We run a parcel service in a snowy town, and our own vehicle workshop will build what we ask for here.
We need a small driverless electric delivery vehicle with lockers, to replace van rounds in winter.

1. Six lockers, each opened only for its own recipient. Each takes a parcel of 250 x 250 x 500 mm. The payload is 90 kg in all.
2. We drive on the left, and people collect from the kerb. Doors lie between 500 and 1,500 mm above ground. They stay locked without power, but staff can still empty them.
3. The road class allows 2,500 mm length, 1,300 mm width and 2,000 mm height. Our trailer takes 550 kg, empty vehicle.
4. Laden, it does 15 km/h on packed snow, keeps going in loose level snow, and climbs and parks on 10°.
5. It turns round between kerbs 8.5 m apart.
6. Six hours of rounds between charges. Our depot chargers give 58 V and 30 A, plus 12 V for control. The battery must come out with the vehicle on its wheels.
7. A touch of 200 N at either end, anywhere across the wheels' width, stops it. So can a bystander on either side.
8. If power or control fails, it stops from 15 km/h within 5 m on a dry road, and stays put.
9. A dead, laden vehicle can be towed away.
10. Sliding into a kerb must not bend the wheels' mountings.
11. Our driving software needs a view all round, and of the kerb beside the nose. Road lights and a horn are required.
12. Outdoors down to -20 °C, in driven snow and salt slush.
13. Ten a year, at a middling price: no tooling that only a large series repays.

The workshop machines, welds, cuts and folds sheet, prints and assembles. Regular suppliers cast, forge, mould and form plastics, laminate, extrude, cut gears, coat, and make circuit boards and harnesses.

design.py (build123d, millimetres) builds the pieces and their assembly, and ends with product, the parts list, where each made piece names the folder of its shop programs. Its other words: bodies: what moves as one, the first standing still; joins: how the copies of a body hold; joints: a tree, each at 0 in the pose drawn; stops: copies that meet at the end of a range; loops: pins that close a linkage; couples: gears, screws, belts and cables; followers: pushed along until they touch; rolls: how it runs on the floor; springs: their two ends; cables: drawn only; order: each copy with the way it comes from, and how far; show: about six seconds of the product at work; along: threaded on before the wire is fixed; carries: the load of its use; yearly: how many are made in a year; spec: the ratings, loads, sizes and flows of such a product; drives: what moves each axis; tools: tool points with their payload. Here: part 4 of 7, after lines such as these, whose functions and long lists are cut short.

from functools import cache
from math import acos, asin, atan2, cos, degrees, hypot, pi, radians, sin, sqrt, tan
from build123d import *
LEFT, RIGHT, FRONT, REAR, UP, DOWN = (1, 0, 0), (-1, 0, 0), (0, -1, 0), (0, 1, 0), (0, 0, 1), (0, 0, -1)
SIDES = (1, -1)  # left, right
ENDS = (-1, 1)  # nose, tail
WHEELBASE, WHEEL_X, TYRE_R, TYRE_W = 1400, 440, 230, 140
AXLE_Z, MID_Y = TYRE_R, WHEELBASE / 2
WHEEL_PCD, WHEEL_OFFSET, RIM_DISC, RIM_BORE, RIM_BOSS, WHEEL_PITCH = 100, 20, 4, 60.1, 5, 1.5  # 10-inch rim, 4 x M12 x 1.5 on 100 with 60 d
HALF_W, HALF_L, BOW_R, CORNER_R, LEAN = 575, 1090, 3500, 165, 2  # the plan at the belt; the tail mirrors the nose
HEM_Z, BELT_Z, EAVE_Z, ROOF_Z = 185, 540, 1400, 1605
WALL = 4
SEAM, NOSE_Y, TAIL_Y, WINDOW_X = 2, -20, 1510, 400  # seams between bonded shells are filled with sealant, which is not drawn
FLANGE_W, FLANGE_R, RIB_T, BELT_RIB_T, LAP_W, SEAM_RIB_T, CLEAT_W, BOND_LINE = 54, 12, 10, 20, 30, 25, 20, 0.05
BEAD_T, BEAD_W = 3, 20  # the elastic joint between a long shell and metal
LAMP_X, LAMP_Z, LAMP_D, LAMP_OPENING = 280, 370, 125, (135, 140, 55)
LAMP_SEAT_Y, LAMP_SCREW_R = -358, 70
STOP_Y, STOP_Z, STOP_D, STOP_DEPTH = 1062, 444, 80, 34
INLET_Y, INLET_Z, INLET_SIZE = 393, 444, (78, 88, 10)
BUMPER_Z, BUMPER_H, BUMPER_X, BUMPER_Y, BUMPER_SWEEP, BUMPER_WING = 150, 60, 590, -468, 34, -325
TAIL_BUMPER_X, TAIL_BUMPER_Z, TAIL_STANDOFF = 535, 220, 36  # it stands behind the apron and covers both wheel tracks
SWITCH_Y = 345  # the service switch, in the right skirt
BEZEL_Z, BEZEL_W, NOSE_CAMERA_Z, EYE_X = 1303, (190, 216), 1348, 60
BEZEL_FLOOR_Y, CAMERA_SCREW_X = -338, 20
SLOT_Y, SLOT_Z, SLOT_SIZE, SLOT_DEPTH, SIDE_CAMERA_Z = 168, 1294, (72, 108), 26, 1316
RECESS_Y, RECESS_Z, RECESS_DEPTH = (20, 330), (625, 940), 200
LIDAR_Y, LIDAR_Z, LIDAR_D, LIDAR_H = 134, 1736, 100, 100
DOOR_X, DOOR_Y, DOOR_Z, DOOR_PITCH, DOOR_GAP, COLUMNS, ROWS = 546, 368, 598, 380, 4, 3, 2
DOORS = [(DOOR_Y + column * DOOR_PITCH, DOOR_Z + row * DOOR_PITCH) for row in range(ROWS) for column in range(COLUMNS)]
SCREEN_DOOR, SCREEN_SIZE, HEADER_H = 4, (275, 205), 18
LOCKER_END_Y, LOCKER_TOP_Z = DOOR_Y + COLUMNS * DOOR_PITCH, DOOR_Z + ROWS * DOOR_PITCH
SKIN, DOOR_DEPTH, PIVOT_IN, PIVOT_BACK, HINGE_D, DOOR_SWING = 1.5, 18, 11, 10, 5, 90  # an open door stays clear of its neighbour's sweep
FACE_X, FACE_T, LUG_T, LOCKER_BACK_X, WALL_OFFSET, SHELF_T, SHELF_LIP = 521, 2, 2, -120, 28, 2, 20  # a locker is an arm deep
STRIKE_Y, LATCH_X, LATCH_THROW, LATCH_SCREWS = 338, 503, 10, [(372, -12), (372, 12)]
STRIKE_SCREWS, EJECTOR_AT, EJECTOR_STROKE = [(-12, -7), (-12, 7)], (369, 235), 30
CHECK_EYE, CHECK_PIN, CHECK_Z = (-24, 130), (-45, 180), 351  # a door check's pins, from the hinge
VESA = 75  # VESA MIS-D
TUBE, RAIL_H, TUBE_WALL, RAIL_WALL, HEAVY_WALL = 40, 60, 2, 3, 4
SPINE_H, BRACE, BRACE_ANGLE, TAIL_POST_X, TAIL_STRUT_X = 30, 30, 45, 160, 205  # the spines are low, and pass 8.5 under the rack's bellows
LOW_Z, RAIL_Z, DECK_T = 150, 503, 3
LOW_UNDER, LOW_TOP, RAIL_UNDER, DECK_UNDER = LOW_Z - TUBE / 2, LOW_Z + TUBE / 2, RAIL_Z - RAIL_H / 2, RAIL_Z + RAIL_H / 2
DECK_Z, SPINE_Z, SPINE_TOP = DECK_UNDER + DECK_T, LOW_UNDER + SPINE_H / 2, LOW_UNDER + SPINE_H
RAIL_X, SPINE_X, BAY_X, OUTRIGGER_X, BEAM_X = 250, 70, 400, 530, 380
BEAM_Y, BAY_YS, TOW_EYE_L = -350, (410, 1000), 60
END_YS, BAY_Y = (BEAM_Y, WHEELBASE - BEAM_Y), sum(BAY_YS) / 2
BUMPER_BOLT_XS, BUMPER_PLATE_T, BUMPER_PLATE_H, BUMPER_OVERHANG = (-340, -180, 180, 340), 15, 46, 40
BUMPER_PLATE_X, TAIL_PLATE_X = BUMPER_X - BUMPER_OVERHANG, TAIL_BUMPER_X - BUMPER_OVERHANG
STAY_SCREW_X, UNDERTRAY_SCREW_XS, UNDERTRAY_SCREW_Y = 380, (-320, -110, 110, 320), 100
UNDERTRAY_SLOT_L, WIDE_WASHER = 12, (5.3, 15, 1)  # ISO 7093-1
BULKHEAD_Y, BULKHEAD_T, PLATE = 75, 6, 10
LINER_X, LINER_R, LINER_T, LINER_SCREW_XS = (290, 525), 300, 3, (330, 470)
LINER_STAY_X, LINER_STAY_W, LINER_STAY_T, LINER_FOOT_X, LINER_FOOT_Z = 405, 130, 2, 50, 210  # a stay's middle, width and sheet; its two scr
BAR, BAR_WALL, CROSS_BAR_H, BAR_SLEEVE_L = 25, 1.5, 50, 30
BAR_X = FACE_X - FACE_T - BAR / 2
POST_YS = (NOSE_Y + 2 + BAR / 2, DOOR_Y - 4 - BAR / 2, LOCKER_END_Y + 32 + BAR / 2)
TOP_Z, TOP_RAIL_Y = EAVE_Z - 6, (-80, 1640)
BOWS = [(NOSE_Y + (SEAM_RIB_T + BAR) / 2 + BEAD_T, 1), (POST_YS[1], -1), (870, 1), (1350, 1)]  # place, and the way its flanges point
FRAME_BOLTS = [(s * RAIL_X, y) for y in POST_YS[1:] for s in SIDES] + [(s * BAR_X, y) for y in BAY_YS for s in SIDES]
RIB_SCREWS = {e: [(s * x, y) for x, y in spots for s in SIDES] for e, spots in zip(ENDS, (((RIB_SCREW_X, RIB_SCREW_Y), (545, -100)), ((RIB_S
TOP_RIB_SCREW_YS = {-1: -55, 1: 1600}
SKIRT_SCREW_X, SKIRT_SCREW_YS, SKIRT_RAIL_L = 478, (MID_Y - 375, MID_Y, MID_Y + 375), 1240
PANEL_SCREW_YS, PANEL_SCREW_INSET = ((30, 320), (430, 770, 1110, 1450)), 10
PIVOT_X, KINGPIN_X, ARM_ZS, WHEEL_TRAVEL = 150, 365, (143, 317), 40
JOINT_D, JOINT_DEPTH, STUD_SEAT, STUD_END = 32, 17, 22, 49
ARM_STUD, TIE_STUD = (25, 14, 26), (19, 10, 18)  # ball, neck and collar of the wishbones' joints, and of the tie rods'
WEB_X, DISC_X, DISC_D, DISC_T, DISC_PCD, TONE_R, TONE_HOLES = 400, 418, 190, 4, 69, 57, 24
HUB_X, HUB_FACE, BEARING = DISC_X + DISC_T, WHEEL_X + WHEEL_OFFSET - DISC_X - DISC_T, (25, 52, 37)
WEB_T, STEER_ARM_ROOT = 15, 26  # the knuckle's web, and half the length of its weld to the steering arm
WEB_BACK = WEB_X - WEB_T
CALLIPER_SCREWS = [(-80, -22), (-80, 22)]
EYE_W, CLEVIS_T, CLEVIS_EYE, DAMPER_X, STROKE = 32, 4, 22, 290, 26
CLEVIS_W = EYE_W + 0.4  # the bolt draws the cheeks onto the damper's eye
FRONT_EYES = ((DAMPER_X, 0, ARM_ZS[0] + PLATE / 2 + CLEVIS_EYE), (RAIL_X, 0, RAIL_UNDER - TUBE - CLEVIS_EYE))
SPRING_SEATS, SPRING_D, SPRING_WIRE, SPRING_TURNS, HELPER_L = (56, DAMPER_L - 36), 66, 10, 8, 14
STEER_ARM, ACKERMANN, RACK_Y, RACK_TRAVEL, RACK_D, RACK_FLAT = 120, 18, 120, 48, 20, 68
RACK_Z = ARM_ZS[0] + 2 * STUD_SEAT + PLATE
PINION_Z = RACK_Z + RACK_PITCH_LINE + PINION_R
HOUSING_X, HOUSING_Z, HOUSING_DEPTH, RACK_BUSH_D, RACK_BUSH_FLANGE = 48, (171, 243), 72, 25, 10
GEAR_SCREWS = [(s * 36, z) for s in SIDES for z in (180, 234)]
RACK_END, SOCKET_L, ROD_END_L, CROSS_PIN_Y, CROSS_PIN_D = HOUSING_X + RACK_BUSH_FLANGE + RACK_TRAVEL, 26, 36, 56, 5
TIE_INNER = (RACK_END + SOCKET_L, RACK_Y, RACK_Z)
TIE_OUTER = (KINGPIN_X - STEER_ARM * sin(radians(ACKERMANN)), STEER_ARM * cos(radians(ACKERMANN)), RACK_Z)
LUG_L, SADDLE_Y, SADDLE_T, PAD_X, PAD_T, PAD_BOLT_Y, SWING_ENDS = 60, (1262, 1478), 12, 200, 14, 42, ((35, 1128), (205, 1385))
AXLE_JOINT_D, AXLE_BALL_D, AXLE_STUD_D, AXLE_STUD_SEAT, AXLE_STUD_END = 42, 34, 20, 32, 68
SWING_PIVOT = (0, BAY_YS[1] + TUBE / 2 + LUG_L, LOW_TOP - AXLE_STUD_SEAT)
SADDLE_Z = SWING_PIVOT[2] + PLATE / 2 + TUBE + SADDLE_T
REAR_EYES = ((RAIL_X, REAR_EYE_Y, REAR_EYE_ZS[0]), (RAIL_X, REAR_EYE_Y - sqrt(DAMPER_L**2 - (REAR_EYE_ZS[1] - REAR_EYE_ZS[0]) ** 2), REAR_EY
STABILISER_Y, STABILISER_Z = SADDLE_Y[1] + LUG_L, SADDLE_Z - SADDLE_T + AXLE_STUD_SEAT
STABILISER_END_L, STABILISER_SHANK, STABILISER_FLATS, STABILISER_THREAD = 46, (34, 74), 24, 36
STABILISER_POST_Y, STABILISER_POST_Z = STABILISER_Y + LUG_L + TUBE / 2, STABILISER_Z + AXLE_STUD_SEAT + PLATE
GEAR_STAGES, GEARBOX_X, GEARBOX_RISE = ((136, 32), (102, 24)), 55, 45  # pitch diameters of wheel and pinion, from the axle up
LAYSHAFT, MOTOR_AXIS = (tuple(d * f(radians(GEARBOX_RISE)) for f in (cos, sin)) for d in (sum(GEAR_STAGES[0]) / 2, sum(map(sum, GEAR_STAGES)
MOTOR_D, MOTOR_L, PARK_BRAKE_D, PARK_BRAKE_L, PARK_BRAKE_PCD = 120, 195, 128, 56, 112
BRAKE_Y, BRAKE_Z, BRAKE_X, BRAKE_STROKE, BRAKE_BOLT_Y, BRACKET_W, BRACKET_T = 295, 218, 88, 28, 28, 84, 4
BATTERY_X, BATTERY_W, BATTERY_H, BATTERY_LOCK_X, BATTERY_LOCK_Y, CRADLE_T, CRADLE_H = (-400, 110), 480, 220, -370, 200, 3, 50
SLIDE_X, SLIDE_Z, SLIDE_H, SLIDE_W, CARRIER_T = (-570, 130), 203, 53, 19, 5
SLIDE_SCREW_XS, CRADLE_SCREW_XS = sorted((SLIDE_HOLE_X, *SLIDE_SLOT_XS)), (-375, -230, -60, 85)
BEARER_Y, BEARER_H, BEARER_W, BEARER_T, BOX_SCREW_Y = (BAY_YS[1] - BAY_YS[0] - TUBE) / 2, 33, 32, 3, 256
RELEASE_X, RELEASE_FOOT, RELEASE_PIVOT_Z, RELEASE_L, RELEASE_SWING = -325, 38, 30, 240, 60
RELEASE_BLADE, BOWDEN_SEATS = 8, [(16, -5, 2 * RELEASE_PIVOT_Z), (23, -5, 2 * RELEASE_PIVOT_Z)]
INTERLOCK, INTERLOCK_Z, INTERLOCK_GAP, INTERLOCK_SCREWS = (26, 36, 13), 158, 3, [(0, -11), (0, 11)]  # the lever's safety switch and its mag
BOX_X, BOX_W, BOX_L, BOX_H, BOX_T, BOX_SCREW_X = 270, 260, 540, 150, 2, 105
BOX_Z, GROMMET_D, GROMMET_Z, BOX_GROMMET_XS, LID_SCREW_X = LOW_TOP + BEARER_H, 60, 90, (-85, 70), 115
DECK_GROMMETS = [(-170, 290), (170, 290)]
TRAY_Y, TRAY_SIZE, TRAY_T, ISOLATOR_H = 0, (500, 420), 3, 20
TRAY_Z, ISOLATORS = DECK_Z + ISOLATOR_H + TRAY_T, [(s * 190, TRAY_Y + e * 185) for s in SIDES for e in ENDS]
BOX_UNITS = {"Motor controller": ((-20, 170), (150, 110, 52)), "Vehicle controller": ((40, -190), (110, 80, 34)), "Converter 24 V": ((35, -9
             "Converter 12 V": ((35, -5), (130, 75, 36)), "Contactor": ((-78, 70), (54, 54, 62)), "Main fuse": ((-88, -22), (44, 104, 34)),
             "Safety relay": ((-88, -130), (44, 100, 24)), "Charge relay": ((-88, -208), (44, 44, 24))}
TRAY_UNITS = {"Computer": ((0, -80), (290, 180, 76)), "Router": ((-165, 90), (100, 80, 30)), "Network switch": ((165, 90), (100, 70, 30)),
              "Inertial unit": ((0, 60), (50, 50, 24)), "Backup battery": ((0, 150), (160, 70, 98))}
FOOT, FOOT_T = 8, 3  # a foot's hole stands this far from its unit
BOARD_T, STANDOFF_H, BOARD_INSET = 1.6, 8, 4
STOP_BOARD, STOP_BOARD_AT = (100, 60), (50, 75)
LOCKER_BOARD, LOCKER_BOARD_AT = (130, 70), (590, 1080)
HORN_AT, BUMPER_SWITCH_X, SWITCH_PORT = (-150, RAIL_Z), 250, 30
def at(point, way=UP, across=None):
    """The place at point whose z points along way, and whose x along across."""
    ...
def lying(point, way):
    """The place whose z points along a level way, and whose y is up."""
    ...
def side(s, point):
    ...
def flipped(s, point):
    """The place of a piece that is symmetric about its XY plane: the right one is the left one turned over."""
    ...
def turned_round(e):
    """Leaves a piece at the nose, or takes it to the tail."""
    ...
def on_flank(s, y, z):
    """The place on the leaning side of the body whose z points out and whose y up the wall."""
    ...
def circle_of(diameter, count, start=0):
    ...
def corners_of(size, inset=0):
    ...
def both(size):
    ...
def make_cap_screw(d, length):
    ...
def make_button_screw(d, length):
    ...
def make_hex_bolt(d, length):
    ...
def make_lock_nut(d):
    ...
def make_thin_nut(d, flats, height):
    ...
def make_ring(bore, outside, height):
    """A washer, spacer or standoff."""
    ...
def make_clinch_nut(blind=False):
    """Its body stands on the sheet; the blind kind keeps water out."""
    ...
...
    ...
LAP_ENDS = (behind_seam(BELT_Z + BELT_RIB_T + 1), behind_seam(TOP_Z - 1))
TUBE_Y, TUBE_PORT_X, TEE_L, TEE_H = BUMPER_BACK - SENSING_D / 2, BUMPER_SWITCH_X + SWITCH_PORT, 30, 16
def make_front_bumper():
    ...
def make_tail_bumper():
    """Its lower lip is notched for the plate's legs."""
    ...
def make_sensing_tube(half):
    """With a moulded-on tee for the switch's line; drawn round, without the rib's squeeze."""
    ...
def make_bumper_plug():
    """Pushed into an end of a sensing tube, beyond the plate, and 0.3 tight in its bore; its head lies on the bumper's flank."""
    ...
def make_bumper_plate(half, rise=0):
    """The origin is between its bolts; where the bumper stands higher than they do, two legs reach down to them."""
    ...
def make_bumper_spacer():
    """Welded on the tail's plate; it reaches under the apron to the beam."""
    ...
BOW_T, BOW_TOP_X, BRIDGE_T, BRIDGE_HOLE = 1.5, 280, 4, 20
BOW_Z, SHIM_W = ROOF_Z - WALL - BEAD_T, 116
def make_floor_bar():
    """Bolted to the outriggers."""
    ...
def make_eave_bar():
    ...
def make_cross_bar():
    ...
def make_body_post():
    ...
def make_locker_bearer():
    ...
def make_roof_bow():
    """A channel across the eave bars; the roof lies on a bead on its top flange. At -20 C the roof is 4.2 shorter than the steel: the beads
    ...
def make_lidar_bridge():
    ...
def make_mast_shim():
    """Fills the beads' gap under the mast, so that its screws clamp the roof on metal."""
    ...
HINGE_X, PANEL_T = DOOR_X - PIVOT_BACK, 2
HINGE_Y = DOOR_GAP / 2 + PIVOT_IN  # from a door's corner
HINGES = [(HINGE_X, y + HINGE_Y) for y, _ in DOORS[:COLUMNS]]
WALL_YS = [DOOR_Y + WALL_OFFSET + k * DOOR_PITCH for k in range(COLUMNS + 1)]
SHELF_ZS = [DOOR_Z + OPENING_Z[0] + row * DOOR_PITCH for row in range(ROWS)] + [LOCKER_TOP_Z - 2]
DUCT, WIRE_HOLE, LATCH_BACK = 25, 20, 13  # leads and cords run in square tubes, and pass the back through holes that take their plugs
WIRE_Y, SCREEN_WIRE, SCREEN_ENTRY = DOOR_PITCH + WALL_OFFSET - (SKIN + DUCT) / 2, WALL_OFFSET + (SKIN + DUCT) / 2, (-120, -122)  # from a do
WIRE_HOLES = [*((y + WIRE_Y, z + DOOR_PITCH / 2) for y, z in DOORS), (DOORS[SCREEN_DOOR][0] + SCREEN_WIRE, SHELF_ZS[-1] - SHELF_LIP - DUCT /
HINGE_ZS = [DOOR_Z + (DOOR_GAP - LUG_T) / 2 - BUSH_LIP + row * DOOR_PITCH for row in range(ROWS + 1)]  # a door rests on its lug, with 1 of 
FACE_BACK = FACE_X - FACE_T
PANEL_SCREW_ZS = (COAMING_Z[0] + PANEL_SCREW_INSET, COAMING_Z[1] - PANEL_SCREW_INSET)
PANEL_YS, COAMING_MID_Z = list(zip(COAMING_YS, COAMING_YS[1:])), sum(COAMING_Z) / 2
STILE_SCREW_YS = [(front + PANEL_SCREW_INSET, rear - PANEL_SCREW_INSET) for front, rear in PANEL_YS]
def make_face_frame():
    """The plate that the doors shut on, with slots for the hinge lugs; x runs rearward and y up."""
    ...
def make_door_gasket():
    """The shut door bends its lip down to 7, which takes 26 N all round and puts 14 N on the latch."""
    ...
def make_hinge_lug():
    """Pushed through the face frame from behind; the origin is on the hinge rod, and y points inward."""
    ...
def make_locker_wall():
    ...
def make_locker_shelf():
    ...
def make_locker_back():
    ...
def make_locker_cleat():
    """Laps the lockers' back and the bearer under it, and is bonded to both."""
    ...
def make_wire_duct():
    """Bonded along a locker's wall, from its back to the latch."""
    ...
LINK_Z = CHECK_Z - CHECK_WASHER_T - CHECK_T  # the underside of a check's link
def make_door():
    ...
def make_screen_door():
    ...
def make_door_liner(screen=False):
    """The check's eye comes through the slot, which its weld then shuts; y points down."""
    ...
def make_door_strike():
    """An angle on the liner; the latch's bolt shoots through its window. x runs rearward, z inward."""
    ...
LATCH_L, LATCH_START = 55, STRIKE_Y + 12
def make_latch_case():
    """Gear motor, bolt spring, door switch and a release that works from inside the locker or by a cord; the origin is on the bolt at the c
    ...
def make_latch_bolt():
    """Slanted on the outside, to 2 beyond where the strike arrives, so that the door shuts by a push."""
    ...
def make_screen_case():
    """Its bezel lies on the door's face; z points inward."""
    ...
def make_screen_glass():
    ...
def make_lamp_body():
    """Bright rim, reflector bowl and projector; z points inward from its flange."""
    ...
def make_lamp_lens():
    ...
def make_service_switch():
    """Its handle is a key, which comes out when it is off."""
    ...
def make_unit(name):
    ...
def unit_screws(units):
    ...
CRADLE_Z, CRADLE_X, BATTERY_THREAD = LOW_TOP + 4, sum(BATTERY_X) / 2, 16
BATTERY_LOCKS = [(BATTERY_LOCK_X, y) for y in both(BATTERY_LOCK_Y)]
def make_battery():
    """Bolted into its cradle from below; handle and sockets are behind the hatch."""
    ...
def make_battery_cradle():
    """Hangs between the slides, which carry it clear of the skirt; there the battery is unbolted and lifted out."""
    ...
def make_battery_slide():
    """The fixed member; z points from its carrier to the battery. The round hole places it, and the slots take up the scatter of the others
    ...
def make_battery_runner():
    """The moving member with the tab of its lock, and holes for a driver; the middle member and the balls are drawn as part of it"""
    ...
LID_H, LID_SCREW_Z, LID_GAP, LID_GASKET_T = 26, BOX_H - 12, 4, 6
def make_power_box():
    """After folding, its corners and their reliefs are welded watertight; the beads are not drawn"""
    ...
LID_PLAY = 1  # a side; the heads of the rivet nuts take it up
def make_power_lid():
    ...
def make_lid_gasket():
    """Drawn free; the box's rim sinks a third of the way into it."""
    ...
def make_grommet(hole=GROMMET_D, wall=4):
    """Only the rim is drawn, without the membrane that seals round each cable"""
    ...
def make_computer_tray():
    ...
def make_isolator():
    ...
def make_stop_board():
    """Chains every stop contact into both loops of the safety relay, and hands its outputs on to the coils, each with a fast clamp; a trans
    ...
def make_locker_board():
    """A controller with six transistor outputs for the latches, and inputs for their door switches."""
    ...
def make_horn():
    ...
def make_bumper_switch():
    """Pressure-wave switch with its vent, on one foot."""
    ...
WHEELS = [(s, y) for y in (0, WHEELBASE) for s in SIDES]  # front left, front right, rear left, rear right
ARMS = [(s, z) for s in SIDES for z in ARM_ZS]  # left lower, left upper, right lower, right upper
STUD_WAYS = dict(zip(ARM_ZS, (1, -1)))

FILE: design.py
DAMPERS = [(*(Vector(side(s, eye)) for eye in eyes), Vector(pin or (s, 0, 0))) for eyes, pin in ((FRONT_EYES, REAR), (REAR_EYES, None)) for s in SIDES]  # foot, head, pin
EYES = [(eye, pin) for foot, head, pin in DAMPERS for eye in (foot, head)]
TIES = [(Vector(side(s, TIE_INNER)), Vector(side(s, TIE_OUTER)), (Vector(side(s, TIE_OUTER)) - Vector(side(s, TIE_INNER))).normalized()) for s in SIDES]  # inner, outer, way
ROD_ENDS = [(outer, Vector(DOWN), -way) for _, outer, way in TIES]  # ball, stud, shank
STABILISER_ENDS = [(Vector(s * RAIL_X, STABILISER_Y, STABILISER_Z), Vector(0, 0, -s), Vector(-s, 0, 0)) for s in SIDES]
BALL_JOINTS = [(Vector(s * KINGPIN_X, 0, z), Vector(0, 0, STUD_WAYS[z])) for s, z in ARMS]
GEAR_PLACE = at((0, GEAR_Y, PINION_Z), REAR, LEFT)
STEERING_MOTOR_PLACE = lying((0, -GEAR_Y, PINION_Z), FRONT)
MOTOR_PLACE = AXLE_PLACE * Pos(*MOTOR_AXIS, GEARBOX_X)
BOX_PLACE, TRAY_PLACE = Pos(BOX_X, BAY_Y, BOX_Z), Pos(0, TRAY_Y, TRAY_Z)
LID_PLACE = BOX_PLACE * at((0, 0, BOX_H + LID_GAP + SKIN), DOWN, LEFT)
LID_NUTS = [BOX_PLACE * at((x, e * (BOX_L / 2 + LID_PLAY), LID_SCREW_Z), (0, e, 0)) for e in ENDS for x in both(LID_SCREW_X)]
CUPS = [*(on_flank(s, STOP_Y, STOP_Z) for s in SIDES), on_flank(-1, SWITCH_Y, STOP_Z)]
SWITCH_PLACE, RELEASE_PLACE = CUPS[2] * Pos(0, 0, -STOP_DEPTH), Pos(RELEASE_X, BAY_YS[1], LOW_TOP)
INTERLOCKS = [lying((x, BAY_YS[1] + RELEASE_BLADE / 2, LOW_TOP + INTERLOCK_Z), REAR) for x in (RELEASE_X, INTERLOCK_X)]  # magnet, switch
SLIDES = [at((0, BAY_Y + e * (BEARER_Y - CARRIER_T), SLIDE_Z), (0, -e, 0), LEFT) for e in ENDS]
BUMPERS = [Pos(0, 0, BUMPER_Z), turned_round(1) * Pos(0, -TAIL_STANDOFF, TAIL_BUMPER_Z)]
# The liner legs that each kind of stay holds: axle, and which way from it
LINER_LEGS = {"End": [(0, -1), (WHEELBASE, 1)], "Front": [(0, 1)], "Rear": [(WHEELBASE, -1)]}
LINER_STAYS = {kind: [(s * LINER_STAY_X, y + e * LINER_BACK, e) for y, e in legs for s in SIDES] for kind, legs in LINER_LEGS.items()}

PANEL_NUTS = [*((f"{name} coaming rail-1", y, z) for name, z in zip(("Lower", "Upper"), PANEL_SCREW_ZS) for ys in PANEL_SCREW_YS for y in ys),
              *((f"Coaming stile-{n}", y, COAMING_MID_Z) for n, y in enumerate(sum(STILE_SCREW_YS, ()), 1))]
LIDAR_PLACE = Pos(0, LIDAR_Y, LIDAR_Z)
LOCKER_BOARD_PLACE = lying((LOCKER_BACK_X - STANDOFF_H, *LOCKER_BOARD_AT), RIGHT)
STOP_BOARD_PLACE = BOX_PLACE * Pos(*STOP_BOARD_AT, STANDOFF_H)
INLET_PLACE = on_flank(1, INLET_Y, INLET_Z)
LAMPS = [turned_round(e) * lying((s * LAMP_X, LAMP_SEAT_Y, LAMP_Z), REAR) for e in ENDS for s in SIDES]
BEZELS = [turned_round(e) * lying((0, BEZEL_FLOOR_Y, NOSE_CAMERA_Z), FRONT) for e in ENDS]
POCKETS = [lying((s * (DOOR_X - PANEL_T - SLOT_DEPTH), SLOT_Y, SIDE_CAMERA_Z), (s, 0, 0)) for s in SIDES]
CEILINGS = [at((s * (DOOR_X - PANEL_T), sum(RECESS_Y) / 2, RECESS_Z[1]), UP, (-s, 0, 0)) for s in SIDES]
DOOR_PLACES = [at((DOOR_X, y + DOOR_PITCH / 2, z + DOOR_PITCH / 2), RIGHT, REAR) for y, z in DOORS]
PLAIN_DOORS = [k for k in range(len(DOORS)) if k != SCREEN_DOOR]
LATCHES = [(LATCH_X, y + LATCH_START, z + DOOR_PITCH / 2) for y, z in DOORS]
STRIKES = [place * Pos(STRIKE_Y - DOOR_PITCH / 2, 0, DOOR_DEPTH) for place in DOOR_PLACES]
EJECTORS = [lying((FACE_X, y + EJECTOR_AT[0], z + EJECTOR_AT[1]), LEFT) for y, z in DOORS]
CHECKS = [[Vector(HINGE_X + x, y + HINGE_Y + dy, z + dz) for (x, dy), dz in ((CHECK_EYE, LINK_Z), (CHECK_PIN, CHECK_Z))] for y, z in DOORS]  # on the door, on the frame
INSERTS = [*(on_flank(-1, 0, BELT_Z) * Pos(-x, y, -WALL) for x, y in HATCH_SCREWS), *(at((x, y, ROOF_Z), DOWN) for x, y in PEDESTAL_SCREWS),
           *(at((x, y, BELT_Z), DOWN) for e in ENDS for x, y in RIB_SCREWS[e])]
HEADERS = {2: [(0, 0), (1, 1)], 1: [(2, 0), (0, 1)]}  # by length in doors: first column and tier
# Rivet nuts by what they hold: the way that they face, and for each the copy that it is set in and its place
NUT_SEATS = {
    "undertray": (DOWN, [*((f"Bay cross-{n}", (x, y, LOW_UNDER)) for x in UNDERTRAY_SCREW_XS for n, y in enumerate(BAY_YS, 1)),
                         *((f"Bay rail-{n}", (s * RAIL_X, BAY_Y + y, LOW_UNDER)) for y in both(UNDERTRAY_SCREW_Y) for n, s in enumerate(SIDES, 1))]),
    "release": (UP, [("Bay cross-2", (RELEASE_X + x, BAY_YS[1], LOW_TOP)) for x in both(RELEASE_FOOT)]),
    **{use: (way, [(f"{kind} liner stay-{n}", (x + dx, y, LINER_FOOT_Z)) for kind, stays in LINER_STAYS.items() for n, (x, y, e) in enumerate(stays, 1) if e == -way[1] for dx in both(LINER_FOOT_X)])
       for use, way in (("front legs", REAR), ("rear legs", FRONT))},
    "stays": (DOWN, [(f"Bay cross-{n}", (s * STAY_SCREW_X, y, LOW_UNDER)) for s in SIDES for n, y in enumerate(BAY_YS, 1)]),
    "box": (UP, [(f"Box bearer-{n}", (BOX_X + s * BOX_SCREW_X, BAY_Y + e * BOX_SCREW_Y, BOX_Z)) for s in SIDES for n, e in enumerate(ENDS, 1)]),
    "horn": (REAR, [("Cross member-1", (HORN_AT[0], BEAM_Y + TUBE / 2, HORN_AT[1]))]),
    "switches": (UP, [(f"Bumper beam-{n}", (s * BUMPER_SWITCH_X, y, LOW_TOP)) for n, (s, y) in enumerate(zip(SIDES, END_YS), 1)]),
    "liners": (DOWN, [("Deck-1", (s * x, y, DECK_UNDER)) for s, y in WHEELS for x in LINER_SCREW_XS]),
    "skirts": (DOWN, [("Deck-1", (s * SKIRT_SCREW_X, y, DECK_UNDER)) for s in SIDES for y in SKIRT_SCREW_YS]),
    "eave ribs": (UP, [(f"Eave bar-{n}", (s * BAR_X, TOP_RIB_SCREW_YS[e], TOP_Z)) for e in ENDS for n, s in enumerate(SIDES, 1)]),
    "mast": (UP, [("Lidar bridge-1", (x, y, BOW_Z)) for x, y in MAST_SCREWS]),
}


def over_nuts(use, grip=0):
    way, seats = NUT_SEATS[use]
    return [at(Vector(point) + Vector(way) * grip, way) for _, point in seats]


def on_axle(s, y, x):
    return lying((s * x, y, AXLE_Z), (s, 0, 0))


def damper_place(foot, head, pin):
    return at(foot, head - foot, pin.cross(head - foot))


def header_place(column, tier):
    return lying(((DOOR_X + FACE_X) / 2, DOOR_Y + column * DOOR_PITCH + DOOR_GAP / 2, LOCKER_TOP_Z + (tier + 1) * (SEAM + HEADER_H) - HEADER_H / 2), REAR)


def liner_stay_places(kind):
    return [at((x, y, LOW_TOP), UP, (e, 0, 0)) for x, y, e in LINER_STAYS[kind]]


def seam_strip_place(s):
    foot, head = (Vector(side(s, tuple(end))) for end in LAP_ENDS)
    middle = (foot + head) / 2
    across = Vector(UP).cross(Vector(0, MID_Y - HALF_L + BOW_R) - middle)
    inward = across.cross(head - foot)
    return at(middle, inward, (head - foot).cross(inward))


def copies(piece, places):
    return [place * piece for place in places]


if __name__ == "__main__":
    swing_way = [(s * (SWING_ENDS[1][0] - SWING_ENDS[0][0]), SWING_ENDS[1][1] - SWING_ENDS[0][1], 0) for s in SIDES]
    end_panel, lamp_body, lamp_lens = make_end_panel(), make_lamp_body(), make_lamp_lens()
    assembly = Compound(children=[
        *copies(make_rail(), [lying((s * RAIL_X, BEAM_Y - TUBE / 2, RAIL_Z), REAR) for s in SIDES]),  # Rail
        *copies(make_cross_member(), [lying((TUBE / 2 - RAIL_X, y, RAIL_Z), LEFT) for y in (*END_YS, *BAY_YS, STABILISER_POST_Y)]),  # Cross member
        *copies(make_outrigger(), [lying((s * (RAIL_X + TUBE / 2), y, RAIL_Z), (s, 0, 0)) for s in SIDES for y in BAY_YS]),  # Outrigger
        *copies(make_chassis_post(), [Pos(s * x, y, LOW_TOP) for x, y in zip((RAIL_X, RAIL_X, SPINE_X, TAIL_POST_X), (*BAY_YS, *END_YS)) for s in SIDES]),  # Chassis post
        at((-RAIL_X, STABILISER_POST_Y, STABILISER_POST_Z), UP, REAR) * make_stabiliser_post(),  # Stabiliser post-1
        Pos(TUBE / 2 - RAIL_X, STABILISER_POST_Y, BRACE_Z) * Rot(0, 90 - BRACE_ANGLE, 0) * make_stabiliser_brace(),  # Stabiliser brace-1
        *copies(make_tail_strut(), [at((s * TAIL_STRUT_X, END_YS[1], LOW_TOP), STRUT_WAY, Vector(LEFT).cross(STRUT_WAY)) for s in SIDES]),  # Tail strut
        *copies(make_bay_cross(), [lying((-BAY_X, y, LOW_Z), LEFT) for y in BAY_YS]),  # Bay cross
        *copies(make_bay_rail(), [lying((s * RAIL_X, BAY_YS[0] + TUBE / 2, LOW_Z), REAR) for s in SIDES]),  # Bay rail
        *copies(make_spine(), [lying((s * SPINE_X, BEAM_Y + TUBE / 2, SPINE_Z), REAR) for s in SIDES]),  # Spine
        *copies(make_bumper_beam(), [turned_round(e) * lying((-BEAM_X, BEAM_Y, LOW_Z), LEFT) for e in ENDS]),  # Bumper beam
        *copies(make_tube_plug(), [lying((s * x, y, LOW_Z), (s, 0, 0)) for s in SIDES for x, ys in ((BEAM_X, END_YS), (BAY_X, BAY_YS)) for y in ys]),  # Tube plug
        *copies(make_crush_sleeve(RAIL_H), [Pos(x, y, RAIL_UNDER) for x, y in FRAME_BOLTS]),  # Rail sleeve
        *copies(make_crush_sleeve(TUBE), [turned_round(e) * at((x, BEAM_Y - TUBE / 2, BUMPER_Z), REAR) for e in ENDS for x in BUMPER_BOLT_XS]),  # Beam sleeve
        *copies(make_bulkhead(), [lying((0, e * BULKHEAD_Y, 0), (0, e, 0)) for e in ENDS]),  # Bulkhead
        *copies(make_damper_bridge(), [lying((s * RAIL_X, -BULKHEAD_Y, RAIL_UNDER - TUBE / 2), REAR) for s in SIDES]),  # Damper bridge
        *copies(make_clevis(), [at(eye + Vector(0, 0, e * CLEVIS_EYE), (0, 0, -e), pin.cross(Vector(UP))) for (eye, pin), e in zip(EYES, ENDS * 4)]),  # Clevis
        Pos(0, SWING_PIVOT[1], LOW_TOP) * make_swing_lug(),  # Swing lug-1
        Pos(RAIL_X, STABILISER_Y, SADDLE_Z - SADDLE_T) * make_joint_lug(),  # Joint lug-1
        at((-RAIL_X, STABILISER_Y, STABILISER_POST_Z), UP, RIGHT) * make_joint_lug(),  # Joint lug-2
        *copies(make_tow_eye(), [turned_round(e) * Pos(0, BEAM_Y, LOW_UNDER) for e in ENDS]),  # Tow eye
        *copies(make_box_bearer(), [Pos(BOX_X, BAY_Y + e * BEARER_Y, LOW_TOP + BEARER_H / 2) * Rot(90 + 90 * e, 0, 0) for e in ENDS]),  # Box bearer
        *copies(make_slide_carrier(), [lying((0, BAY_Y + e * (BEARER_Y - CARRIER_T / 2), 0), FRONT) for e in ENDS]),  # Slide carrier
        *copies(make_liner_stay("End"), liner_stay_places("End")),  # End liner stay
        *copies(make_liner_stay("Front"), liner_stay_places("Front")),  # Front liner stay
        *copies(make_liner_stay("Rear"), liner_stay_places("Rear")),  # Rear liner stay
        Pos(0, BRAKE_Y, SPINE_TOP) * make_brake_bracket(),  # Brake bracket-1
        *copies(make_brake_tie(), [lying((0, BRAKE_Y + e * BRACKET_W / 2, BRAKE_Z), (0, e, 0)) for e in ENDS]),  # Brake tie
        *copies(make_rivet_nut(), [place for use in NUT_SEATS for place in over_nuts(use)]),  # Rivet nut
        Pos(0, BAY_Y, LOW_UNDER) * make_undertray(),  # Undertray-1
        *copies(make_ring(*WIDE_WASHER), over_nuts("undertray", LINER_T)),  # Undertray washer
        *copies(make_button_screw(5, 16), over_nuts("undertray", LINER_T + WIDE_WASHER[2])),  # Undertray screw
        Pos(0, 0, DECK_Z) * make_deck(),  # Deck-1
        *copies(make_arch_liner(), [Pos(0, y, AXLE_Z) * Rot(0, 0, 90 - 90 * s) for s, y in WHEELS]),  # Arch liner
        *copies(make_button_screw(5, 16), [place for use in ("liners", "front legs", "rear legs") for place in over_nuts(use, LINER_T)]),  # Liner screw

        *copies(make_lower_wishbone(), [Pos(s * PIVOT_X, 0, ARM_ZS[0]) * Rot(0, 0, 90 - 90 * s) for s in SIDES]),  # Lower wishbone
        *copies(make_upper_wishbone(), [Pos(s * PIVOT_X, 0, ARM_ZS[1]) * Rot(0, 0, 90 - 90 * s) for s in SIDES]),  # Upper wishbone
        *copies(make_pivot_tube(), [at((s * PIVOT_X, -PIVOT_TUBE_L / 2, z), REAR) for s, z in ARMS]),  # Pivot tube
        *copies(make_pivot_bush(), [at((s * PIVOT_X, e * PIVOT_TUBE_L / 2, z), (0, -e, 0)) for s, z in ARMS for e in ENDS]),  # Pivot bush
        *copies(make_pivot_sleeve(), [at((s * PIVOT_X, -BULKHEAD_Y, z), REAR) for s, z in ARMS]),  # Pivot sleeve
        *copies(make_hex_bolt(10, 180), [at((s * PIVOT_X, -GEAR_Y, z), FRONT) for s, z in ARMS]),  # Pivot bolt
        *copies(make_lock_nut(10), [at((s * PIVOT_X, GEAR_Y, z), REAR) for s, z in ARMS]),  # Pivot nut
        *copies(make_ball_joint_housing(), [at(ball, way) for ball, way in BALL_JOINTS]),  # Ball joint housing
        *copies(make_ball_stud(*ARM_STUD), [at(ball, way) for ball, way in BALL_JOINTS]),  # Ball joint stud
        *copies(make_lock_nut(12), [at(ball + way * (STUD_SEAT + PLATE), way) for ball, way in BALL_JOINTS]),  # Ball joint nut
        Pos(SWING_PIVOT) * make_axle_joint_housing(),  # Axle joint housing-1
        Pos(SWING_PIVOT) * make_axle_joint_stud(),  # Axle joint stud-1
        Pos(0, SWING_PIVOT[1], LOW_TOP + PLATE) * make_ring(17, 30, 3),  # Axle joint washer-1
        Pos(0, SWING_PIVOT[1], LOW_TOP + PLATE + 3) * make_lock_nut(16),  # Axle joint nut-1
        *copies(make_knuckle_web(), [lying((s * (WEB_X - WEB_T / 2), 0, AXLE_Z), LEFT) for s in SIDES]),  # Knuckle web
        *copies(make_knuckle_lug(), [flipped(s, (KINGPIN_X, 0, ARM_ZS[1] - STUD_SEAT - PLATE / 2)) for s in SIDES]),  # Knuckle lug
        *copies(make_steering_arm(), [flipped(s, (KINGPIN_X, 0, ARM_ZS[0] + STUD_SEAT + PLATE / 2)) for s in SIDES]),  # Steering arm
        *copies(make_spindle(), [on_axle(s, 0, WEB_X) for s in SIDES]),  # Spindle
        *copies(make_ring(17, 30, 3), [on_axle(s, 0, WEB_BACK - 3) for s in SIDES]),  # Spindle washer
        *copies(make_lock_nut(16), [lying((s * (WEB_BACK - 3), 0, AXLE_Z), (-s, 0, 0)) for s in SIDES]),  # Spindle nut
        *copies(make_damper_body(), [damper_place(*damper) for damper in DAMPERS]),  # Damper body
        *copies(make_damper_rod(), [damper_place(*damper) for damper in DAMPERS]),  # Damper rod
        *copies(make_damper_spring(), [damper_place(*damper) * Pos(0, 0, SPRING_SEATS[0]) for damper in DAMPERS]),  # Damper spring
        *copies(make_helper_spring(), [damper_place(*damper) * Pos(0, 0, SPRING_SEATS[0] - HELPER_L) for damper in DAMPERS]),  # Helper spring
        *copies(make_damper_ball(), [at(eye, pin) for eye, pin in EYES]),  # Damper ball
        *copies(make_hex_bolt(10, 55), [at(eye - pin * (CLEVIS_W / 2 + CLEVIS_T), -pin) for eye, pin in EYES]),  # Damper bolt
        *copies(make_lock_nut(10), [at(eye + pin * (CLEVIS_W / 2 + CLEVIS_T), pin) for eye, pin in EYES]),  # Damper nut

        GEAR_PLACE * make_steering_housing(),  # Steering housing-1
        GEAR_PLACE * Pos(0, 0, HOUSING_DEPTH) * make_housing_cap(),  # Housing cap-1
        GEAR_PLACE * make_pinion(),  # Pinion-1
        *copies(make_bearing_ring(PINION_BEARING, True), [GEAR_PLACE * Pos(0, 0, z) for z in (0, PINION_SEAT - PINION_BEARING[2])]),  # Pinion bearing outer
        *copies(make_bearing_ring(PINION_BEARING, False), [GEAR_PLACE * Pos(0, 0, z) for z in (0, PINION_SEAT - PINION_BEARING[2])]),  # Pinion bearing inner
        Pos(0, RACK_Y, RACK_Z) * make_rack(),  # Rack-1
        *copies(make_rack_bush(), [at((s * HOUSING_X, RACK_Y, RACK_Z), (-s, 0, 0)) for s in SIDES]),  # Rack bush
        *copies(make_rack_bellows(), [at((s * BELLOWS_X[0], RACK_Y, RACK_Z), (s, 0, 0)) for s in SIDES]),  # Rack bellows
        *copies(make_cap_screw(6, 80), [at((x, GEAR_Y + HOUSING_DEPTH, z), REAR) for x, z in GEAR_SCREWS]),  # Housing screw
        at((0, 0, PINION_Z), REAR, LEFT) * make_universal_joint(),  # Universal joint-1
        *copies(make_cross_pin(), [at((-12, e * CROSS_PIN_Y, PINION_Z), LEFT) for e in ENDS]),  # Cross pin
        STEERING_MOTOR_PLACE * make_steering_motor(),  # Steering motor-1
        STEERING_MOTOR_PLACE * make_steering_output(),  # Steering output-1
        *copies(make_cap_screw(6, 16), [at((x, -GEAR_Y - 8, z), FRONT) for x, z in GEAR_SCREWS]),  # Steering motor screw
        *copies(make_rack_socket(), [at(side(s, TIE_INNER), (s, 0, 0)) for s in SIDES]),  # Rack joint socket
        *copies(make_ball_stud(*TIE_STUD), [at(inner, way) for inner, _, way in TIES]),  # Rack joint stud
        *copies(make_tie_rod(), [at(inner + way * STUD_SEAT, way) for inner, _, way in TIES]),  # Tie rod
        *copies(make_rod_end_housing(), [at(*end) for end in ROD_ENDS]),  # Rod end housing
        *copies(make_ball_stud(*TIE_STUD), [at(ball, way) for ball, way, _ in ROD_ENDS]),  # Rod end stud
        *copies(make_thin_nut(12, 18, 6), [at(ball + shank * ROD_END_L, -shank) for ball, _, shank in ROD_ENDS]),  # Rod end jam nut
        *copies(make_lock_nut(12), [at(ball + way * (STUD_SEAT + PLATE), way) for ball, way, _ in ROD_ENDS]),  # Rod end nut

        *copies(make_swing_tube(), [lying((s * SWING_ENDS[0][0], SWING_ENDS[0][1], SADDLE_Z - SADDLE_T - TUBE / 2), way) for s, way in zip(SIDES, swing_way)]),  # Swing tube
        Pos(SWING_PIVOT) * make_swing_nose(),  # Swing nose-1
        *copies(make_swing_saddle(), [flipped(s, (PAD_X, WHEELBASE, SADDLE_Z - SADDLE_T / 2)) for s in SIDES]),  # Swing saddle
        at((STABILISER_END_L - RAIL_X, STABILISER_Y, STABILISER_Z), LEFT) * make_stabiliser_rod(),  # Stabiliser rod-1
        *copies(make_stabiliser_end(), [at(*end) for end in STABILISER_ENDS]),  # Stabiliser end
        *copies(make_axle_joint_stud(), [at(ball, way) for ball, way, _ in STABILISER_ENDS]),  # Stabiliser stud
        *copies(make_thin_nut(16, 24, 8), [at(ball + shank * STABILISER_END_L, -shank) for ball, _, shank in STABILISER_ENDS]),  # Stabiliser jam nut
        *copies(make_ring(17, 30, 3), [at(ball + way * (AXLE_STUD_SEAT + PLATE), way) for ball, way, _ in STABILISER_ENDS]),  # Stabiliser washer
        *copies(make_lock_nut(16), [at(ball + way * (AXLE_STUD_SEAT + PLATE + 3), way) for ball, way, _ in STABILISER_ENDS]),  # Stabiliser nut
        AXLE_PLACE * make_transaxle_case(),  # Transaxle case-1
        AXLE_PLACE * make_differential(),  # Differential-1
        AXLE_PLACE * Pos(LAYSHAFT) * make_layshaft(),  # Layshaft-1
        AXLE_PLACE * Pos(MOTOR_AXIS) * make_input_pinion(),  # Input pinion-1
        *copies(make_half_shaft(), [on_axle(s, WHEELBASE, 0) for s in SIDES]),  # Half shaft
        *copies(make_hex_bolt(10, 25), [Pos(s * PAD_X, WHEELBASE + e * PAD_BOLT_Y, SADDLE_Z + PAD_T) for s in SIDES for e in ENDS]),  # Axle bolt
        MOTOR_PLACE * make_motor_stator(),  # Motor stator-1
        MOTOR_PLACE * make_motor_rotor(),  # Motor rotor-1
        *copies(make_cap_screw(8, 20), [MOTOR_PLACE * Pos(x, y, 10) for x, y in MOTOR_SCREWS]),  # Motor screw
        MOTOR_PLACE * Pos(0, 0, MOTOR_L) * make_parking_brake(),  # Parking brake-1
        MOTOR_PLACE * Pos(0, 0, MOTOR_L) * make_parking_disc(),  # Parking disc-1
        *copies(make_cap_screw(6, 65), [MOTOR_PLACE * Pos(x, y, MOTOR_L + PARK_BRAKE_L) for x, y in circle_of(PARK_BRAKE_PCD, 3)]),  # Parking brake screw

        *copies(make_front_hub(), [on_axle(s, 0, HUB_X) for s in SIDES]),  # Front hub
        *copies(make_bearing_ring(BEARING, True), [on_axle(s, 0, HUB_X) for s in SIDES]),  # Hub bearing outer
        *copies(make_bearing_ring(BEARING, False), [on_axle(s, 0, HUB_X) for s in SIDES]),  # Hub bearing inner
        *copies(make_rear_hub(), [on_axle(s, WHEELBASE, HUB_X) for s in SIDES]),  # Rear hub
        *copies(make_key(), [on_axle(s, WHEELBASE, 0) * at((KEY_SEAT, 0, KEY_Z), LEFT, UP) for s in SIDES]),  # Hub key
        *copies(make_ring(17, 30, 5), [on_axle(s, y, HUB_X + BEARING[2]) for s, y in WHEELS]),  # Hub washer
        *copies(make_lock_nut(16), [on_axle(s, y, HUB_X + BEARING[2] + 5) for s, y in WHEELS]),  # Hub nut
        *copies(make_brake_disc(), [on_axle(s, y, DISC_X) for s, y in WHEELS]),  # Brake disc
        *copies(make_button_screw(8, 16), [on_axle(s, y, DISC_X) * at((*spot, 0), DOWN) for s, y in WHEELS for spot in circle_of(DISC_PCD, 4, 45)]),  # Disc screw
        *copies(make_calliper(), [flipped(s, (WEB_X, y, AXLE_Z)) for s, y in WHEELS]),  # Calliper
        *copies(make_cap_screw(8, 25), [at((s * WEB_BACK, dy, AXLE_Z + dz), (-s, 0, 0)) for s in SIDES for dy, dz in CALLIPER_SCREWS]),  # Front calliper screw
        *copies(make_speed_sensor(WEB_T), [at((s * WEB_BACK, TONE_R, AXLE_Z), (s, 0, 0)) for s in SIDES]),  # Front speed sensor
        *copies(make_cap_screw(8, 20), [at((s * (WEB_X - PLATE), WHEELBASE + dy, AXLE_Z + dz), (-s, 0, 0)) for s in SIDES for dy, dz in CALLIPER_SCREWS]),  # Calliper screw
        *copies(make_speed_sensor(PLATE), [at((s * (WEB_X - PLATE), WHEELBASE + TONE_R, AXLE_Z), (s, 0, 0)) for s in SIDES]),  # Speed sensor
        *copies(make_rim(), [on_axle(s, y, WHEEL_X) for s, y in WHEELS]),  # Rim
        *copies(make_tyre(), [on_axle(s, y, WHEEL_X) for s, y in WHEELS]),  # Tyre
        *copies(make_wheel_bolt(), [on_axle(s, y, WHEEL_X + WHEEL_SEAT_Z) * Pos(spot) for s, y in WHEELS for spot in circle_of(WHEEL_PCD, 4)]),  # Wheel bolt
        *copies(make_wheel_cover(), [on_axle(s, y, WHEEL_X) for s, y in WHEELS]),  # Wheel cover
        lying((-BRAKE_X, BRAKE_Y, BRAKE_Z), RIGHT) * make_brake_cylinder(),  # Brake cylinder-1
        lying((-BRAKE_X, BRAKE_Y, BRAKE_Z), RIGHT) * make_brake_rod(),  # Brake rod-1
        lying((BRAKE_X, BRAKE_Y, BRAKE_Z), LEFT) * make_master_cylinder(),  # Master cylinder-1
        lying((BRAKE_X, BRAKE_Y, BRAKE_Z), LEFT) * make_master_piston(),  # Master piston-1

        lying((BRAKE_X, BRAKE_Y, BRAKE_Z), LEFT) * make_push_rod(),  # Push rod-1
        *copies(make_hex_bolt(8, 16), [at((s * (BRAKE_X - 4), BRAKE_Y + e * BRAKE_BOLT_Y, BRAKE_Z), (-s, 0, 0)) for s in SIDES for e in ENDS]),  # Cylinder bolt

        RELEASE_PLACE * make_release_base(),  # Release base-1
        RELEASE_PLACE * make_release_lever(),  # Release lever-1
        *copies(make_button_screw(5, 16), over_nuts("release", FOOT_T)),  # Release screw
        INTERLOCKS[1] * make_interlock_tab(),  # Interlock tab-1
        INTERLOCKS[1] * make_interlock_switch(),  # Interlock switch-1
        INTERLOCKS[0] * make_interlock_magnet(),  # Interlock magnet-1
        *copies(make_button_screw(4, 20), [place * Pos(x, y, INTERLOCK[2]) for place in INTERLOCKS for x, y in INTERLOCK_SCREWS]),  # Interlock screw
        *copies(make_battery_slide(), SLIDES),  # Battery slide
        *copies(make_battery_runner(), SLIDES),  # Battery runner
        *copies(make_button_screw(5, 10), [place * Pos(x, 0, 2) for place in SLIDES for x in SLIDE_SCREW_XS]),  # Slide screw
        Pos(CRADLE_X, BAY_Y, CRADLE_Z) * make_battery_cradle(),  # Battery cradle-1
        *copies(make_button_screw(5, 10), [place * Pos(x, 0, SLIDE_W + CRADLE_T) for place in SLIDES for x in CRADLE_SCREW_XS]),  # Cradle screw
        Pos(0, BAY_Y) * make_battery(),  # Battery-1
        *copies(make_hex_bolt(8, 16), [at((x, BAY_Y + y, CRADLE_Z), DOWN) for x, y in BATTERY_LOCKS]),  # Battery bolt
        BOX_PLACE * make_power_box(),  # Power box-1
        *copies(make_ring(5.3, 10, 1), over_nuts("box", BOX_T)),  # Sealing washer
        *copies(make_button_screw(5, 16), over_nuts("box", BOX_T + 1)),  # Box screw
        LID_PLACE * make_power_lid(),  # Power lid-1
        LID_PLACE * Pos(0, 0, SKIN) * make_lid_gasket(),  # Lid gasket-1
        *copies(make_rivet_nut(LID_PLAY), LID_NUTS),  # Lid nut
        *copies(make_button_screw(5, 12), [place * Pos(0, 0, SKIN) for place in LID_NUTS]),  # Lid screw
        *copies(make_grommet(), [*(BOX_PLACE * at((x, e * BOX_L / 2, GROMMET_Z), (0, e, 0)) for e in ENDS for x in BOX_GROMMET_XS), *(Pos(x, y, DECK_Z) for x, y in DECK_GROMMETS)]),  # Grommet
        BOX_PLACE * Pos(*BOX_UNITS["Motor controller"][0], BOX_T) * make_unit("Motor controller"),  # Motor controller-1
        BOX_PLACE * Pos(*BOX_UNITS["Vehicle controller"][0], BOX_T) * make_unit("Vehicle controller"),  # Vehicle controller-1
        BOX_PLACE * Pos(*BOX_UNITS["Converter 24 V"][0], BOX_T) * make_unit("Converter 24 V"),  # Converter 24 V-1
        BOX_PLACE * Pos(*BOX_UNITS["Converter 12 V"][0], BOX_T) * make_unit("Converter 12 V"),  # Converter 12 V-1
        BOX_PLACE * Pos(*BOX_UNITS["Contactor"][0], BOX_T) * make_unit("Contactor"),  # Contactor-1
        BOX_PLACE * Pos(*BOX_UNITS["Main fuse"][0], BOX_T) * make_unit("Main fuse"),  # Main fuse-1
        BOX_PLACE * Pos(*BOX_UNITS["Safety relay"][0], BOX_T) * make_unit("Safety relay"),  # Safety relay-1
        BOX_PLACE * Pos(*BOX_UNITS["Charge relay"][0], BOX_T) * make_unit("Charge relay"),  # Charge relay-1
        *copies(make_cap_screw(4, 8), [BOX_PLACE * Pos(x, y, BOX_T + FOOT_T) for x, y in unit_screws(BOX_UNITS)]),  # Box unit screw
        *copies(make_clinch_nut(blind=True), [*(BOX_PLACE * at((x, y, 0), DOWN) for x, y in unit_screws(BOX_UNITS)), *(TRAY_PLACE * at((x, y, -TRAY_T), DOWN) for x, y in unit_screws(TRAY_UNITS))]),  # Clinch nut
        SWITCH_PLACE * make_service_switch(),  # Service switch-1
        STOP_BOARD_PLACE * make_stop_board(),  # Stop board-1
        LOCKER_BOARD_PLACE * make_locker_board(),  # Locker board-1
        *copies(make_ring(3, 4.2, STANDOFF_H), [place * Pos(x, y, -STANDOFF_H) for place, size in ((STOP_BOARD_PLACE, STOP_BOARD), (LOCKER_BOARD_PLACE, LOCKER_BOARD)) for x, y in corners_of(size, BOARD_INSET)]),  # Standoff
        *copies(make_button_screw(3, 6), [place * Pos(x, y, BOARD_T) for place, size in ((STOP_BOARD_PLACE, STOP_BOARD), (LOCKER_BOARD_PLACE, LOCKER_BOARD)) for x, y in corners_of(size, BOARD_INSET)]),  # Board screw
        TRAY_PLACE * make_computer_tray(),  # Computer tray-1
        *copies(make_isolator(), [Pos(x, y, DECK_Z) for x, y in ISOLATORS]),  # Isolator
        *copies(make_lock_nut(6), [at((x, y, DECK_UNDER), DOWN) for x, y in ISOLATORS]),  # Isolator nut
        *copies(make_cap_screw(6, 10), [Pos(x, y, TRAY_Z) for x, y in ISOLATORS]),  # Tray screw
        TRAY_PLACE * Pos(TRAY_UNITS["Computer"][0]) * make_unit("Computer"),  # Computer-1
        TRAY_PLACE * Pos(TRAY_UNITS["Router"][0]) * make_unit("Router"),  # Router-1
        TRAY_PLACE * Pos(TRAY_UNITS["Network switch"][0]) * make_unit("Network switch"),  # Network switch-1
        TRAY_PLACE * Pos(TRAY_UNITS["Inertial unit"][0]) * make_unit("Inertial unit"),  # Inertial unit-1
        TRAY_PLACE * Pos(TRAY_UNITS["Backup battery"][0]) * make_unit("Backup battery"),  # Backup battery-1
        *copies(make_cap_screw(4, 8), [TRAY_PLACE * Pos(x, y, FOOT_T) for x, y in unit_screws(TRAY_UNITS)]),  # Tray unit screw
        lying((HORN_AT[0], BEAM_Y + TUBE / 2, HORN_AT[1]), REAR) * make_horn(),  # Horn-1
        *copies(make_button_screw(5, 16), over_nuts("horn", 2)),  # Horn screw
        *copies(make_bumper_switch(), [turned_round(e) * Pos(BUMPER_SWITCH_X, BEAM_Y, LOW_TOP) for e in ENDS]),  # Bumper switch
        *copies(make_button_screw(5, 16), over_nuts("switches", 2)),  # Switch screw
        BUMPERS[0] * make_front_bumper(),  # Front bumper-1
        BUMPERS[0] * Pos(0, TUBE_Y) * make_sensing_tube(BUMPER_X),  # Front sensing tube-1
        BUMPERS[1] * Pos(0, TUBE_Y) * make_sensing_tube(TAIL_BUMPER_X),  # Tail sensing tube-1
        *copies(make_bumper_plug(), [place * at((s * half, TUBE_Y, 0), (s, 0, 0)) for place, half in zip(BUMPERS, (BUMPER_X, TAIL_BUMPER_X)) for s in SIDES]),  # Bumper plug
        BUMPERS[1] * make_tail_bumper(),  # Tail bumper-1
        lying((0, BEAM_Y - TUBE / 2, BUMPER_Z), FRONT) * make_bumper_plate(BUMPER_PLATE_X),  # Front bumper plate-1
        lying((0, END_YS[1] + TUBE / 2 + TAIL_STANDOFF, BUMPER_Z), REAR) * make_bumper_plate(TAIL_PLATE_X, TAIL_BUMPER_Z - BUMPER_Z),  # Tail bumper plate-1
        *copies(make_bumper_spacer(), [at((x, END_YS[1] + TUBE / 2, BUMPER_Z), REAR) for x in BUMPER_BOLT_XS]),  # Bumper spacer
        *copies(make_hex_bolt(10, 55), [at((x, BEAM_Y + TUBE / 2, BUMPER_Z), REAR) for x in BUMPER_BOLT_XS]),  # Bumper bolt
        *copies(make_hex_bolt(10, 90), [at((x, END_YS[1] - TUBE / 2, BUMPER_Z), FRONT) for x in BUMPER_BOLT_XS]),  # Tail bumper bolt

        *copies(make_floor_bar(), [lying((s * BAR_X, POST_YS[0] - BAR / 2, DECK_Z + BAR / 2), REAR) for s in SIDES]),  # Floor bar
        *copies(make_eave_bar(), [lying((s * BAR_X, TOP_RAIL_Y[0], TOP_Z - BAR / 2), REAR) for s in SIDES]),  # Eave bar
        *copies(make_cross_bar(), [lying((BAR / 2 - BAR_X, y, DECK_Z + CROSS_BAR_H / 2), LEFT) for y in POST_YS[1:]]),  # Cross bar
        lying((LOCKER_BACK_X - SKIN + BAR / 2, POST_YS[1] + BAR / 2, DECK_Z + BAR / 2), REAR) * make_locker_bearer(),  # Locker bearer-1
        *copies(make_crush_sleeve(CROSS_BAR_H), [Pos(x, y, DECK_Z) for x, y in FRAME_BOLTS[:4]]),  # Cross sleeve
        *copies(make_crush_sleeve(BAR_SLEEVE_L), [Pos(x, y, DECK_Z) for x, y in FRAME_BOLTS[4:]]),  # Bar sleeve
        *copies(make_body_post(), [Pos(s * BAR_X, y, DECK_Z + BAR) for s in SIDES for y in POST_YS]),  # Body post
        *copies(make_roof_bow(), [at((0, y, TOP_Z), UP, (way, 0, 0)) for y, way in BOWS]),  # Roof bow
        *copies(make_bead(2 * BOW_TOP_X), [*(Pos(0, y + way * BOW_T, BOW_Z) for y, way in BOWS), lying((0, NOSE_Y + SEAM_RIB_T / 2, BOW_Z - BEAD_W), REAR)]),  # Roof bead
        Pos(0, LIDAR_Y, BOW_Z) * make_lidar_bridge(),  # Lidar bridge-1
        Pos(0, LIDAR_Y, BOW_Z) * make_mast_shim(),  # Mast shim-1
        at((0, LIDAR_Y, BOW_Z - BRIDGE_T), DOWN) * make_grommet(BRIDGE_HOLE),  # Mast grommet-1
        *copies(make_hex_bolt(10, 130), [Pos(x, y, DECK_Z + CROSS_BAR_H) for x, y in FRAME_BOLTS[:4]]),  # Cross bolt
        *copies(make_hex_bolt(10, 110), [Pos(x, y, DECK_Z + BAR_SLEEVE_L) for x, y in FRAME_BOLTS[4:]]),  # Frame bolt
        *copies(make_lock_nut(10), [at((x, y, RAIL_UNDER), DOWN) for x, y in FRAME_BOLTS]),  # Frame nut

        lying((FACE_BACK, 0, 0), LEFT) * make_face_frame(),  # Face frame-1
        *copies(make_hinge_lug(), [at((x, y, z), UP, REAR) for x, y in HINGES for z in HINGE_ZS]),  # Hinge lug
        *copies(make_locker_wall(), [lying((0, y, 0), FRONT) for y in WALL_YS]),  # Locker wall
        *copies(make_locker_shelf(), [at(((FACE_BACK + LOCKER_BACK_X) / 2, y + DOOR_PITCH / 2, z), DOWN, LEFT) for y in WALL_YS[:COLUMNS] for z in SHELF_ZS]),  # Locker shelf
        lying((LOCKER_BACK_X, 0, 0), LEFT) * make_locker_back(),  # Locker back-1
        lying((LOCKER_BACK_X - SKIN, 0, 0), LEFT) * make_locker_cleat(),  # Locker cleat-1
        *copies(make_grommet(WIRE_HOLE, 2), [*(at((LOCKER_BACK_X - SKIN, y, z), RIGHT) for y, z in WIRE_HOLES), DOOR_PLACES[SCREEN_DOOR] * Pos(*SCREEN_ENTRY, DOOR_DEPTH)]),  # Wire grommet
        *copies(make_wire_duct(), [lying((LOCKER_BACK_X, y, z), LEFT) for y, z in WIRE_HOLES]),  # Wire duct
        *copies(make_door_gasket(), [lying((FACE_X, y, z), LEFT) for y, z in DOORS]),  # Door gasket
        *copies(make_latch_case(), [Pos(spot) for spot in LATCHES]),  # Latch case
        *copies(make_latch_bolt(), [Pos(spot) for spot in LATCHES]),  # Latch bolt
        *copies(make_button_screw(4, 8), [at((FACE_X, y + dy, z + DOOR_PITCH / 2 + dz), LEFT) for y, z in DOORS for dy, dz in LATCH_SCREWS]),  # Latch screw
        *copies(make_door(), [DOOR_PLACES[k] for k in PLAIN_DOORS]),  # Door
        *copies(make_door_liner(), [DOOR_PLACES[k] * Pos(0, 0, DOOR_DEPTH - SKIN) for k in PLAIN_DOORS]),  # Door liner
        DOOR_PLACES[SCREEN_DOOR] * make_screen_door(),  # Screen door-1
        DOOR_PLACES[SCREEN_DOOR] * Pos(0, 0, DOOR_DEPTH - SKIN) * make_door_liner(screen=True),  # Screen liner-1
        DOOR_PLACES[SCREEN_DOOR] * make_screen_case(),  # Screen case-1
        DOOR_PLACES[SCREEN_DOOR] * make_screen_glass(),  # Screen glass-1
        *copies(make_button_screw(4, 8), [DOOR_PLACES[SCREEN_DOOR] * Pos(x, y, DOOR_DEPTH) for x, y in corners_of((VESA, VESA))]),  # Screen screw
        *copies(make_door_strike(), STRIKES),  # Door strike
